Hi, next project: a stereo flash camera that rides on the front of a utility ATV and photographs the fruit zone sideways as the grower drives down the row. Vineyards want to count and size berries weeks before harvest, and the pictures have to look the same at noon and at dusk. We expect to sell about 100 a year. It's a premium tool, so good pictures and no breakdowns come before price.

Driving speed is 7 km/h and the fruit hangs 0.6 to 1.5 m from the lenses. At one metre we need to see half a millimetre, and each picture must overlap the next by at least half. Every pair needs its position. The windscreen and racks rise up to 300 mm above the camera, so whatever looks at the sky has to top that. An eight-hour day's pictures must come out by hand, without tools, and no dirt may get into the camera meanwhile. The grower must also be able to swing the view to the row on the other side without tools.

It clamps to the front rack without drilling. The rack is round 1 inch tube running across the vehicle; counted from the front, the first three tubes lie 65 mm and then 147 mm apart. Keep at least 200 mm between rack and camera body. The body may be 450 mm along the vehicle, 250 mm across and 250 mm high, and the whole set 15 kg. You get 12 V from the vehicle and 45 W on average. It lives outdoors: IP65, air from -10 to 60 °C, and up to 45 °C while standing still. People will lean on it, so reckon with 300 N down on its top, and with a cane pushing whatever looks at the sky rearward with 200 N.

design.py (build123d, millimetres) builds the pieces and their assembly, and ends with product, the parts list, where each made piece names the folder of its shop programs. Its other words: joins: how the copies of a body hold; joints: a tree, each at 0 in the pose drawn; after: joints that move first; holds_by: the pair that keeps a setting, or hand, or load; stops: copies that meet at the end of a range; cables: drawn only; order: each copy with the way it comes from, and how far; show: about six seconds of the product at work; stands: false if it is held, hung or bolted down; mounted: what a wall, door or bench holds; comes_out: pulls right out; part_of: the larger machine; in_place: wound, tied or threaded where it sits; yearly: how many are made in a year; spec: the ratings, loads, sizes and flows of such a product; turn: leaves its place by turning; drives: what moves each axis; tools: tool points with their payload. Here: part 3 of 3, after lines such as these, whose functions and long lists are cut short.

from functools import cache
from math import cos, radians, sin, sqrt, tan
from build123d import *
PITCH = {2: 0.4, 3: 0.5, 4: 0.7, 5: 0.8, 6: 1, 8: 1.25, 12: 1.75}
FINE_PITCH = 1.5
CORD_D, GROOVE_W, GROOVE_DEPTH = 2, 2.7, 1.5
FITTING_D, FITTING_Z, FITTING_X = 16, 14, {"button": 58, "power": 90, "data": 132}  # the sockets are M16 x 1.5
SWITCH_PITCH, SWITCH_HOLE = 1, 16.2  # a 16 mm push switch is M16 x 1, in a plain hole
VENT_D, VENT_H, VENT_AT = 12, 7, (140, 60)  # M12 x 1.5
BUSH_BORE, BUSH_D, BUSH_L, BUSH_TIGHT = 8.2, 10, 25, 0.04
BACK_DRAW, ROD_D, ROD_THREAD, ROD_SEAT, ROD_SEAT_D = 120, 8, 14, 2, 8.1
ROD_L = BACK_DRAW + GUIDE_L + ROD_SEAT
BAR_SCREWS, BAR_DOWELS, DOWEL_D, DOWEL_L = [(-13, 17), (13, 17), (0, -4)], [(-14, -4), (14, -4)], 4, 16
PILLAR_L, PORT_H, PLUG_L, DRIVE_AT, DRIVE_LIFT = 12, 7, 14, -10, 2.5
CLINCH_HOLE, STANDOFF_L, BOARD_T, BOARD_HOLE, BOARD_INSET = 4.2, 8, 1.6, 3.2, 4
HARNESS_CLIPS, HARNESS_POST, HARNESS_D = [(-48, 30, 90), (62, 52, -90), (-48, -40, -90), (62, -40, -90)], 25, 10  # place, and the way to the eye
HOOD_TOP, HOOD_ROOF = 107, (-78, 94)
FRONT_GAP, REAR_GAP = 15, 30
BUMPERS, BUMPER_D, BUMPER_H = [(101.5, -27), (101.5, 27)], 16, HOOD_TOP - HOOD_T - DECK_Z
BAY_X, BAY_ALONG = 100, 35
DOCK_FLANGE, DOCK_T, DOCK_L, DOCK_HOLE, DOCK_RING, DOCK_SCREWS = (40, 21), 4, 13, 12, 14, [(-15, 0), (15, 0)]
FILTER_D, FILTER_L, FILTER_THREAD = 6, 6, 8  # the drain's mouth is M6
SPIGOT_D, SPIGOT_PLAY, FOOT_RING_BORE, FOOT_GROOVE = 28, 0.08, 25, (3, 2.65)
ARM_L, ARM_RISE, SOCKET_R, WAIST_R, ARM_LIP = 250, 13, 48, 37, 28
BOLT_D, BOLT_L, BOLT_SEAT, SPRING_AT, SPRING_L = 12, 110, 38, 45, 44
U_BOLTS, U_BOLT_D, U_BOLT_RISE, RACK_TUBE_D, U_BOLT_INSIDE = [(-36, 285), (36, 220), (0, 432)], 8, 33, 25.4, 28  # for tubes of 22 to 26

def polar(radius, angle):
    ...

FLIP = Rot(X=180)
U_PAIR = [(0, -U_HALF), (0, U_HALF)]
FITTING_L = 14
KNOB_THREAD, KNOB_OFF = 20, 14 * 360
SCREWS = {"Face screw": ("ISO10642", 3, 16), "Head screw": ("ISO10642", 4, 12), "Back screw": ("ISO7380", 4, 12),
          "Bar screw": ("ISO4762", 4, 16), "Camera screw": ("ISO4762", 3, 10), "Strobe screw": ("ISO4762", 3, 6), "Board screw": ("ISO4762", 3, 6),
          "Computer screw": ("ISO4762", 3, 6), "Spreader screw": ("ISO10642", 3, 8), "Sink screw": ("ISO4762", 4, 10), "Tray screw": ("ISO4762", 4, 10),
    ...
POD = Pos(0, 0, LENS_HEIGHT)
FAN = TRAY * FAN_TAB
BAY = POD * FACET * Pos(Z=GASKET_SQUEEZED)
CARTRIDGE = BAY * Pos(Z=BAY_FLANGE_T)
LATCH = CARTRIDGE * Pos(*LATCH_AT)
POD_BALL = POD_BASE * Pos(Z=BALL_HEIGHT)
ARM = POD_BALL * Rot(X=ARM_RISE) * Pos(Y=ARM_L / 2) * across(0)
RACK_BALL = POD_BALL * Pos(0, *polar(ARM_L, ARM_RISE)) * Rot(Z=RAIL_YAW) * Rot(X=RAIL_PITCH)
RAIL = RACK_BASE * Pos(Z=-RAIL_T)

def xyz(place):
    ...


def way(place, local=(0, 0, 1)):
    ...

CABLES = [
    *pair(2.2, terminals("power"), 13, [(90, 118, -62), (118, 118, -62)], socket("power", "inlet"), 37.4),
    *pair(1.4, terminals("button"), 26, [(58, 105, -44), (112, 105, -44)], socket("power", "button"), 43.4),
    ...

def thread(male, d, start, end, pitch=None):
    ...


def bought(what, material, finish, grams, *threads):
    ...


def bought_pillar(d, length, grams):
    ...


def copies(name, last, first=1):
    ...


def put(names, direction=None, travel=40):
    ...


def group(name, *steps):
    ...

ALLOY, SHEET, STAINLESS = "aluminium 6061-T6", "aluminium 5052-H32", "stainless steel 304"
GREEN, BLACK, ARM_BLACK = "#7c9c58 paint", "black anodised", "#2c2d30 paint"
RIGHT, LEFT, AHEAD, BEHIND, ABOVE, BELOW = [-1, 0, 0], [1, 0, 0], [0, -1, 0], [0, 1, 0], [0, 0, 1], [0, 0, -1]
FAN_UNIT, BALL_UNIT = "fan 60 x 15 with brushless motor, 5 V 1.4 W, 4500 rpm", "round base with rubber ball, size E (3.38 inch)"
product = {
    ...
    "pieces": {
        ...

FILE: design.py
        "Data socket": bought("M12 X-coded panel connector with cap, sealed, with a latching header on its back", STAINLESS, "stainless steel", 26, thread(True, FITTING_D, 0, -9, FINE_PITCH)),
        "Supply plug": bought("M12 T-coded cable plug 12 A with coupling nut", "PA6", "black plastic", 25, thread(False, 12, 0, 9, 1)),
        "Power switch": bought("latching push switch 16 mm, 24 V 3 A, sealed", STAINLESS, "stainless steel", 18, thread(True, FITTING_D, 0, -FITTING_L, SWITCH_PITCH)),
        "Switch nut": bought("nut M16 x 1, sold with the switch", STAINLESS, "stainless steel", 3, thread(False, FITTING_D, 0, 2.8, SWITCH_PITCH)),
        "Membrane vent": bought("membrane vent M12 x 1.5", "PA6", "black plastic", 3, thread(True, VENT_D, 0, -7, FINE_PITCH)),
        "Drain filter": bought("breather drain M6 with a sintered filter, IP66", STAINLESS, "stainless steel", 2, thread(True, FILTER_D, 0, -FILTER_L)),
        "Fuse holder": bought("sealed fuse holder with 7.5 A blade fuse and 12 V battery inlet socket", "PA6", "grey plastic", 35),
        "Ball base": bought(BALL_UNIT, "aluminium A380", ARM_BLACK, 480),
        "Rubber ball": bought(BALL_UNIT, "rubber EPDM", "black rubber", 170),
        "Bolt-side arm half": bought("double-socket arm, size E: half with hexagon pocket", "aluminium A380", ARM_BLACK, 750),
        "Knob-side arm half": bought("double-socket arm, size E: plain half", "aluminium A380", ARM_BLACK, 750),
        "Arm spring": bought("compression spring 1.5 x 16, free length 60", STAINLESS, "stainless steel", 7),
        "Wing knob": bought("wing knob 138 with self-locking steel insert M12", "PA6-GF30", "black plastic", 110, thread(False, BOLT_D, 0, KNOB_THREAD)),
        "Clamp bolt": {"bought": f"ISO4017 M{BOLT_D}x{BOLT_L}"},
        "Thrust bearing": bought("needle thrust bearing 12 x 26 x 4 with its two washers, greased", "stainless steel 420", "stainless steel", 10),
        "U-bolt": bought("U-bolt M8, 28 inside, for 1 inch tube", STAINLESS, "stainless steel", 78,
                         *[thread(True, U_BOLT_D, (*p, U_BOLT_RISE), (*p, 0)) for p in U_PAIR]),
        "Rail washer": bought("heavy washer DIN 7349 for M8, 8.4 x 21 x 4", STAINLESS, "stainless steel", 9),
        "Rail nut": {"bought": "ISO7040 M8"},
        "Dowel": {"bought": f"ISO2338 {DOWEL_D}x{DOWEL_L}"},
        "Head pin": {"bought": f"ISO2338 {DOWEL_D}x{DOWEL_L}", "finish": "stainless steel"},
        "Guide rod": bought(f"hard-anodised guide shaft {ROD_D} x {ROD_L}, tapped M4 at both ends, with spanner flats", ALLOY, "dark grey anodised aluminium", 19,
                            thread(False, 4, 0, ROD_THREAD), thread(False, 4, ROD_L, ROD_L - ROD_THREAD)),
        "Guide bush": bought(f"plain sleeve {BUSH_BORE} x {BUSH_D} x {BUSH_L}", "acetal (POM)", "white plastic", 1),
        "Stop washer": bought("large washer ISO 7093 for M4, 4.3 x 12 x 1", STAINLESS, "stainless steel", 0.8),
        "Sealing washer": bought("bonded sealing washer for M4, stainless with a rubber lip", STAINLESS, "stainless steel", 0.3),
        "Hood bumper": {"bought": f"FOOT {BUMPER_D}x{BUMPER_H}"},
        "Clip post": {"bought": f"STANDOFF M3x{HARNESS_POST}"},
        "Standoff": {"bought": f"STANDOFF M3x{STANDOFF_L}"},
        "Wedge lock washer": bought("wedge lock washer pair for M4", STAINLESS, "stainless steel", 0.4),
        "Panel nut": bought("gland lock nut M16 x 1.5", STAINLESS, "stainless steel", 3, thread(False, FITTING_D, 0, 2.8, FINE_PITCH)),
        "Vent nut": bought("gland lock nut M12 x 1.5", STAINLESS, "stainless steel", 2, thread(False, VENT_D, 0, 2.8, FINE_PITCH)),
        "Cable clip": bought("rubber-lined P-clip for 6 mm cable", STAINLESS, "stainless steel", 3),
        "Lead clip": bought("P-clip for an 8 mm bundle", "PA6", "black plastic", 0.8),
        "Harness clip": bought("P-clip for a 10 mm bundle", "PA6", "black plastic", 1),
        "Cable tie": bought("cable tie 300 x 4.8, black", "PA6", "black plastic", 1.5),
        "Mast seal": bought("split sealing insert for two 1.8 mm cables, for a 14 mm bore", "silicone", "black rubber", 2),
        "Clinch nut": {"bought": "CLINCH M3"},
        "Computer pillar": bought_pillar(3, PILLAR_L, 2),
        "Front pillar": bought_pillar(5, FRONT_GAP, 6),
        "Rear pillar": bought_pillar(5, REAR_GAP, 12),
        "Cover seal": bought("O-ring 248 x 2, silicone", "silicone", "black rubber", 3),
        "Sink seal": bought("O-ring 98 x 2, silicone", "silicone", "black rubber", 1),
        "Cartridge O-ring": bought("O-ring 46 x 2, EPDM 50 Shore A, greased", "rubber EPDM", "black rubber", 1),
        "Dock O-ring": {"bought": f"ORING {DOCK_RING}x{CORD_D}"},
        "Foot O-ring": {"bought": f"ORING {FOOT_RING_BORE}x{CORD_D}"},
        **{name: {"bought": f"{standard} M{d}x{length}", "finish": "stainless steel"} for name, (standard, d, length) in SCREWS.items()},
    },
    "joins": [
        *[[cover, "Faceplate-1", "glue"] for cover in copies("LED cover", 12)],
        *[[f"Lens window-{k}", f"Lens surround-{k}", "glue"] for k in (1, 2)],
        *[[f"Light baffle-{k}", f"Lens-{k}", "glue"] for k in (1, 2)],
        *[[led, "Strobe board-1", "glue"] for led in copies("LED", 12)],  # on insulating film; their tabs are soldered
        *[[bumper, "Housing-1", "glue"] for bumper in copies("Hood bumper", 2)],
        *[[pin, "Optical head-1", "press"] for pin in copies("Dowel", 2)],
        *[[pin, "Housing-1", "press"] for pin in copies("Head pin", 2) + copies("Guide bush", 2)],
        *[[insert, "Electronics tray-1", "press"] for insert in copies("Standoff", 16) + copies("Clip post", 4) + copies("Clinch nut", 4)],
        ["Mast seal-1", "Mast foot-1", "press"],
        *[[tie, "Bolt-side arm half-1", "tie"] for tie in copies("Cable tie", 2)],
        ["Thermal pad-1", "Heat spreader-1", "glue"],  # it is only tacky, and the computer squeezes it
        ["Data stick-1", "Stick pad-1", "glue"], ["Stick pad-1", "Data cartridge-1", "glue"], ["Plug seal-1", "Data cartridge-1", "glue"],
    ],
    "order": [
        group("cell 1", put("Lens surround-1"), put("Lens window-1", LEFT)),
        group("cell 2", put("Lens surround-2"), put("Lens window-2", LEFT)),
        group("face", put("Faceplate-1"), put(copies("LED cover", 12), LEFT), put("@cell 1", LEFT), put("@cell 2", LEFT), put("Face gasket-1", LEFT)),
        group("stereo pair", put("Stereo bar-1"), put(copies("Camera", 2), ABOVE), put(copies("Camera screw", 8), BELOW),
              *[put([f"Lens-{k}", f"Lens glass-{k}"], RIGHT, 70) for k in (1, 2)], put(copies("Light baffle", 2), RIGHT)),
        group("strobe", put("Strobe board-1"), put(copies("LED", 12), RIGHT)),
        group("optics", put("Optical head-1"), put(copies("Dowel", 2), LEFT), put("@face", RIGHT), put(copies("Face screw", 16), RIGHT),
              put("@strobe", LEFT), put(copies("Strobe screw", 6), LEFT), put("@stereo pair", LEFT, 60), put(copies("Bar screw", 3), LEFT, 110),
              put("Cover seal-1", LEFT, 110)),
        # All the computer's leads are plugged and locked on the bench. Their free ends go through the front opening ahead of it
        group("computer", put("Heat sink-1"), put("Sink seal-1", BEHIND), put("Heat spreader-1", BEHIND), put(copies("Spreader screw", 2), BEHIND),
              put("Thermal pad-1", BEHIND), put(copies("Computer pillar", 4), BEHIND), put("Computer-1", BEHIND), put(copies("Computer screw", 4), BEHIND),
              {"put": ["SSD-1"], "path": [[6, 0, 0], [0, 30, 0]]}, put("SSD screw-1", BEHIND), put(copies("Computer plug", 4), BEHIND),
              put(copies("Jack screw", 12, 5), BEHIND)),
        group("tray", put("Electronics tray-1"), put(copies("Standoff", 16) + copies("Clip post", 4), LEFT), put(copies("Clinch nut", 4), AHEAD),
              put(["Fan frame-1", "Fan rotor-1"], RIGHT, 80), put("Fan guard-1", RIGHT, 80), put(copies("Fan screw", 4), BEHIND, 25),
              put(["Power board-1", "Timing board-1", "GNSS receiver-1", "Modem-1"], RIGHT, 80), put(copies("Board screw", 16), RIGHT, 80),
              put(copies("Harness clip", 4), RIGHT, 60), put(copies("Lead clip screw", 6, 3), RIGHT, 60)),
        group("back", put("Back plate-1"), put("Cover seal-2", RIGHT), put("@tray", RIGHT), put(copies("Wedge lock washer", 4), RIGHT, 80),
              put(copies("Tray screw", 4), RIGHT, 80)),
        *[group(f"rod {k}", put(f"Guide rod-{k}"), put(f"Stop washer-{k}", RIGHT), put(f"Stop screw-{k}", RIGHT)) for k in (1, 2)],
        group("dock", put("Dock socket-1"), put("Dock O-ring-1", way(BAY * FLIP))),
        group("bay", put("Data bay-1"), put("Bay gasket-1", way(BAY * FLIP), 50)),
        group("mast", put("Mast-1"), put("Mast nut-1", BELOW), put("Antenna neck-1", ABOVE, 60), put(["Antenna-1", "Antenna base-1"], ABOVE), put("Mast foot-1", BELOW),
              put("Foot O-ring-1", BELOW), put("Mast seal-1", BELOW)),
        group("pod", put("Housing-1"), put(copies("Head pin", 2), RIGHT), put(copies("Guide bush", 2), LEFT),
              put(["Power socket-1", "Data socket-1", "Power switch-1"], BEHIND), put("Membrane vent-1", BELOW),
              put(copies("Panel nut", 2) + ["Switch nut-1"], AHEAD), put("Vent nut-1", ABOVE), put("Drain filter-1", AHEAD),
              put("@dock", way(BAY), 60), put(copies("Dock screw", 2), way(BAY), 50), put("@bay", way(BAY), 60), put(copies("Bay screw", 4), way(BAY)),
              put("@rod 1", RIGHT, 170), put("@rod 2", RIGHT, 170),
              put("@computer", AHEAD, 60), put(copies("Sink screw", 6), AHEAD), put("@optics", RIGHT, 130), put(copies("Head screw", 10), RIGHT),
              # The cameras' sockets and the clips' screws face the open back mouth
              put(copies("Camera plug", 2), LEFT, 90), put(copies("Jack screw", 4), LEFT, 90), put(copies("Lead clip", 2), LEFT, 100), put(copies("Lead clip screw", 2), LEFT, 90),
              put("@mast", ABOVE), put(copies("Foot screw", 4), ABOVE, 60),
              # The back is screwed to the rods while they stand out, the leads are plugged to its tray, and it is pushed home
              put("@back", LEFT, BACK_DRAW), put(copies("Sealing washer", 2), LEFT), put(copies("Rod screw", 2), LEFT), put(copies("Back screw", 10), LEFT),
              put(copies("Front pillar", 4), AHEAD), put(copies("Rear pillar", 2), BEHIND), put(copies("Hood bumper", 2), ABOVE), put("Sun hood-1", RIGHT, 220),
              put(copies("Hood screw", 4), AHEAD), put(copies("Hood screw", 6, 5), BEHIND),
              put("Ball spacer-1", ABOVE), put(["Ball base-2", "Rubber ball-2"], ABOVE), put(copies("Base screw", 4), ABOVE, 38)),
        group("cartridge", put("Data cartridge-1"), put("Stick pad-1", way(BAY * FLIP)), put("Data stick-1", way(BAY * FLIP)), put("Cartridge O-ring-1", way(BAY * FLIP)),
              put("Plug seal-1", way(BAY * FLIP)), put("Pull loop-1", way(BAY)), put("Loop screw-1", LEFT), put("Loop screw-2", RIGHT)),
        put("Rack rail-1"), put("Rail keel-1", way(RAIL * FLIP)), put(copies("Keel screw", 8), way(RAIL * FLIP)),
        put(copies("Rack saddle", 3), way(RAIL * FLIP)), put(copies("U-bolt", 3), way(RAIL * FLIP), 80),
        put(copies("Rail washer", 6), way(RAIL)), put(copies("Rail nut", 6), way(RAIL)),
        put("Fuse holder-1", way(RAIL)), put(copies("Fuse screw", 2), way(RAIL)),
        put(["Ball base-1", "Rubber ball-1"], way(RAIL)), {"put": copies("Rail screw", 4), "path": [way(RAIL, (0, 0, 30)), way(RAIL, (100, 0, 0))]},
        put("Bolt-side arm half-1", LEFT, 70), {"put": ["@pod"], "path": [[-31, 0, 0], [0, *polar(-260, ARM_RISE)]]},
        put("Arm spring-1", RIGHT, 60), put("Knob-side arm half-1", RIGHT, 150),
        put("Clamp bolt-1", LEFT, 140), put("Thrust bearing-1", RIGHT), put("Wing knob-1", RIGHT),
        put("@cartridge", way(BAY), 60), put(["Latch post-1", "Latch button-1"], way(BAY), 15), put("Supply plug-1", BEHIND),
        {"put": copies("Cable tie", 2), "in_place": "tied"},
        put("Cable clip-1", way(RAIL)), put("Clip screw-1", way(RAIL)),
    ],
    "joints": [
        {"name": "rack ball", "type": "ball", "on": "rack", "moves": "arm", "at": xyz(RACK_BALL), "axis": way(RACK_BALL),
         "range": {"tilt": [-4, 4], "lean": [-9, 142], "turn": [-160, 120]}, "after": {"knob": 360}, "holds_by": ["Rubber ball-1", "Knob-side arm half-1"]},
        {"name": "pod ball", "type": "ball", "on": "arm", "moves": "pod", "at": xyz(POD_BALL), "axis": ABOVE,
         "range": {"tilt": [-4, 4], "lean": [-22, 72], "turn": [-235, 55]}, "after": {"knob": 360}, "holds_by": ["Rubber ball-2", "Knob-side arm half-1"]},
        {"name": "knob", "type": "screw", "on": "arm", "moves": "knob", "at": xyz(ARM), "axis": RIGHT, "pitch": PITCH[BOLT_D], "range": [0, KNOB_OFF], "comes_out": True},
        {"name": "cartridge", "type": "slide", "on": "pod", "moves": "cartridge", "at": xyz(CARTRIDGE), "axis": way(BAY), "range": [0, 45], "comes_out": True,
         "after": {"latch": 90}, "holds_by": ["Cartridge O-ring-1", "Data bay-1"]},
        {"name": "latch", "type": "hinge", "on": "pod", "moves": "latch", "at": xyz(LATCH), "axis": way(BAY), "holds_by": ["Latch post-1", "Latch button-1"]},
        {"name": "fan", "type": "hinge", "on": "pod", "moves": "fan rotor", "at": xyz(FAN), "axis": way(FAN)},
    ],
    "stops": [{"joint": "cartridge", "at": 0, "between": ["Data cartridge-1", "Data bay-1"]}, {"joint": "knob", "at": 0, "between": ["Wing knob-1", "Thrust bearing-1"]}],
    "drives": [{"joint": "fan", "by": ["Fan frame-1", "Fan rotor-1"], "rated": 0.0015, "peak": 0.003, "speed": 27000}],
    "cables": CABLES,
    "tools": [{"on": "Faceplate-1", "at": xyz(POD), "payload_kg": 0}],  # it carries nothing; its reach is optical, 0.6 to 1.5 m
    "show": [
        {"move": {"fan": 1800}, "light": True, "seconds": 0.7, "steady": True},
        {"move": {"knob": 360}, "light": False, "seconds": 0.4},
        {"move": {"pod ball.turn": -180}, "seconds": 1.2},
        {"move": {"rack ball.turn": 25, "pod ball.turn": -25}, "seconds": 1},
        {"move": {"rack ball.turn": 0, "pod ball.turn": 0, "rack ball.lean": 10, "pod ball.lean": -10, "rack ball.tilt": 2, "pod ball.tilt": 2}, "seconds": 0.7},
        {"move": {"knob": 0}, "seconds": 0.4},
        {"move": {"fan": 3600}, "light": True, "seconds": 0.8, "steady": True},
        {"move": {"latch": 90}, "light": False, "seconds": 0.25},
        {"move": {"cartridge": 45}, "seconds": 0.5},
        {"move": {"cartridge": 0}, "seconds": 0.4},
        {"move": {"latch": 0}, "seconds": 0.25},
    ],
    "stands": False,
    "mounted": copies("U-bolt", 3) + copies("Rack saddle", 3),
    "part_of": "utility ATV",
    "spec": {"grams": 11200, "volts": 12, "watts": 45, "ip": 65, "ambient": 45, "use": "vehicle, outdoor", "celsius": [-10, 60],
             "loads": [{"on": "Sun hood-1", "newtons": 300, "way": BELOW, "at": xyz(POD * Pos(BAY_X, -45, HOOD_TOP))}, {"on": "Antenna-1", "newtons": 200, "way": BEHIND}]},
}


def members(name):
    steps = next(step["steps"] for step in product["order"] if step.get("group") == name)
    return [copy for step in steps for item in step["put"] for copy in (members(item[1:]) if item[0] == "@" else [item])]


product["bodies"] = {
    "rack": ["Rack rail-1"],
    "arm": ["Bolt-side arm half-1", "Knob-side arm half-1", "Arm spring-1", "Clamp bolt-1", "Thrust bearing-1", *copies("Cable tie", 2)],
    "knob": ["Wing knob-1"],
    "pod": [copy for copy in members("pod") + ["Supply plug-1", "Latch post-1"] if copy != "Fan rotor-1"],
    "cartridge": members("cartridge"),
    "latch": ["Latch button-1"],
    "fan rotor": ["Fan rotor-1"],
}
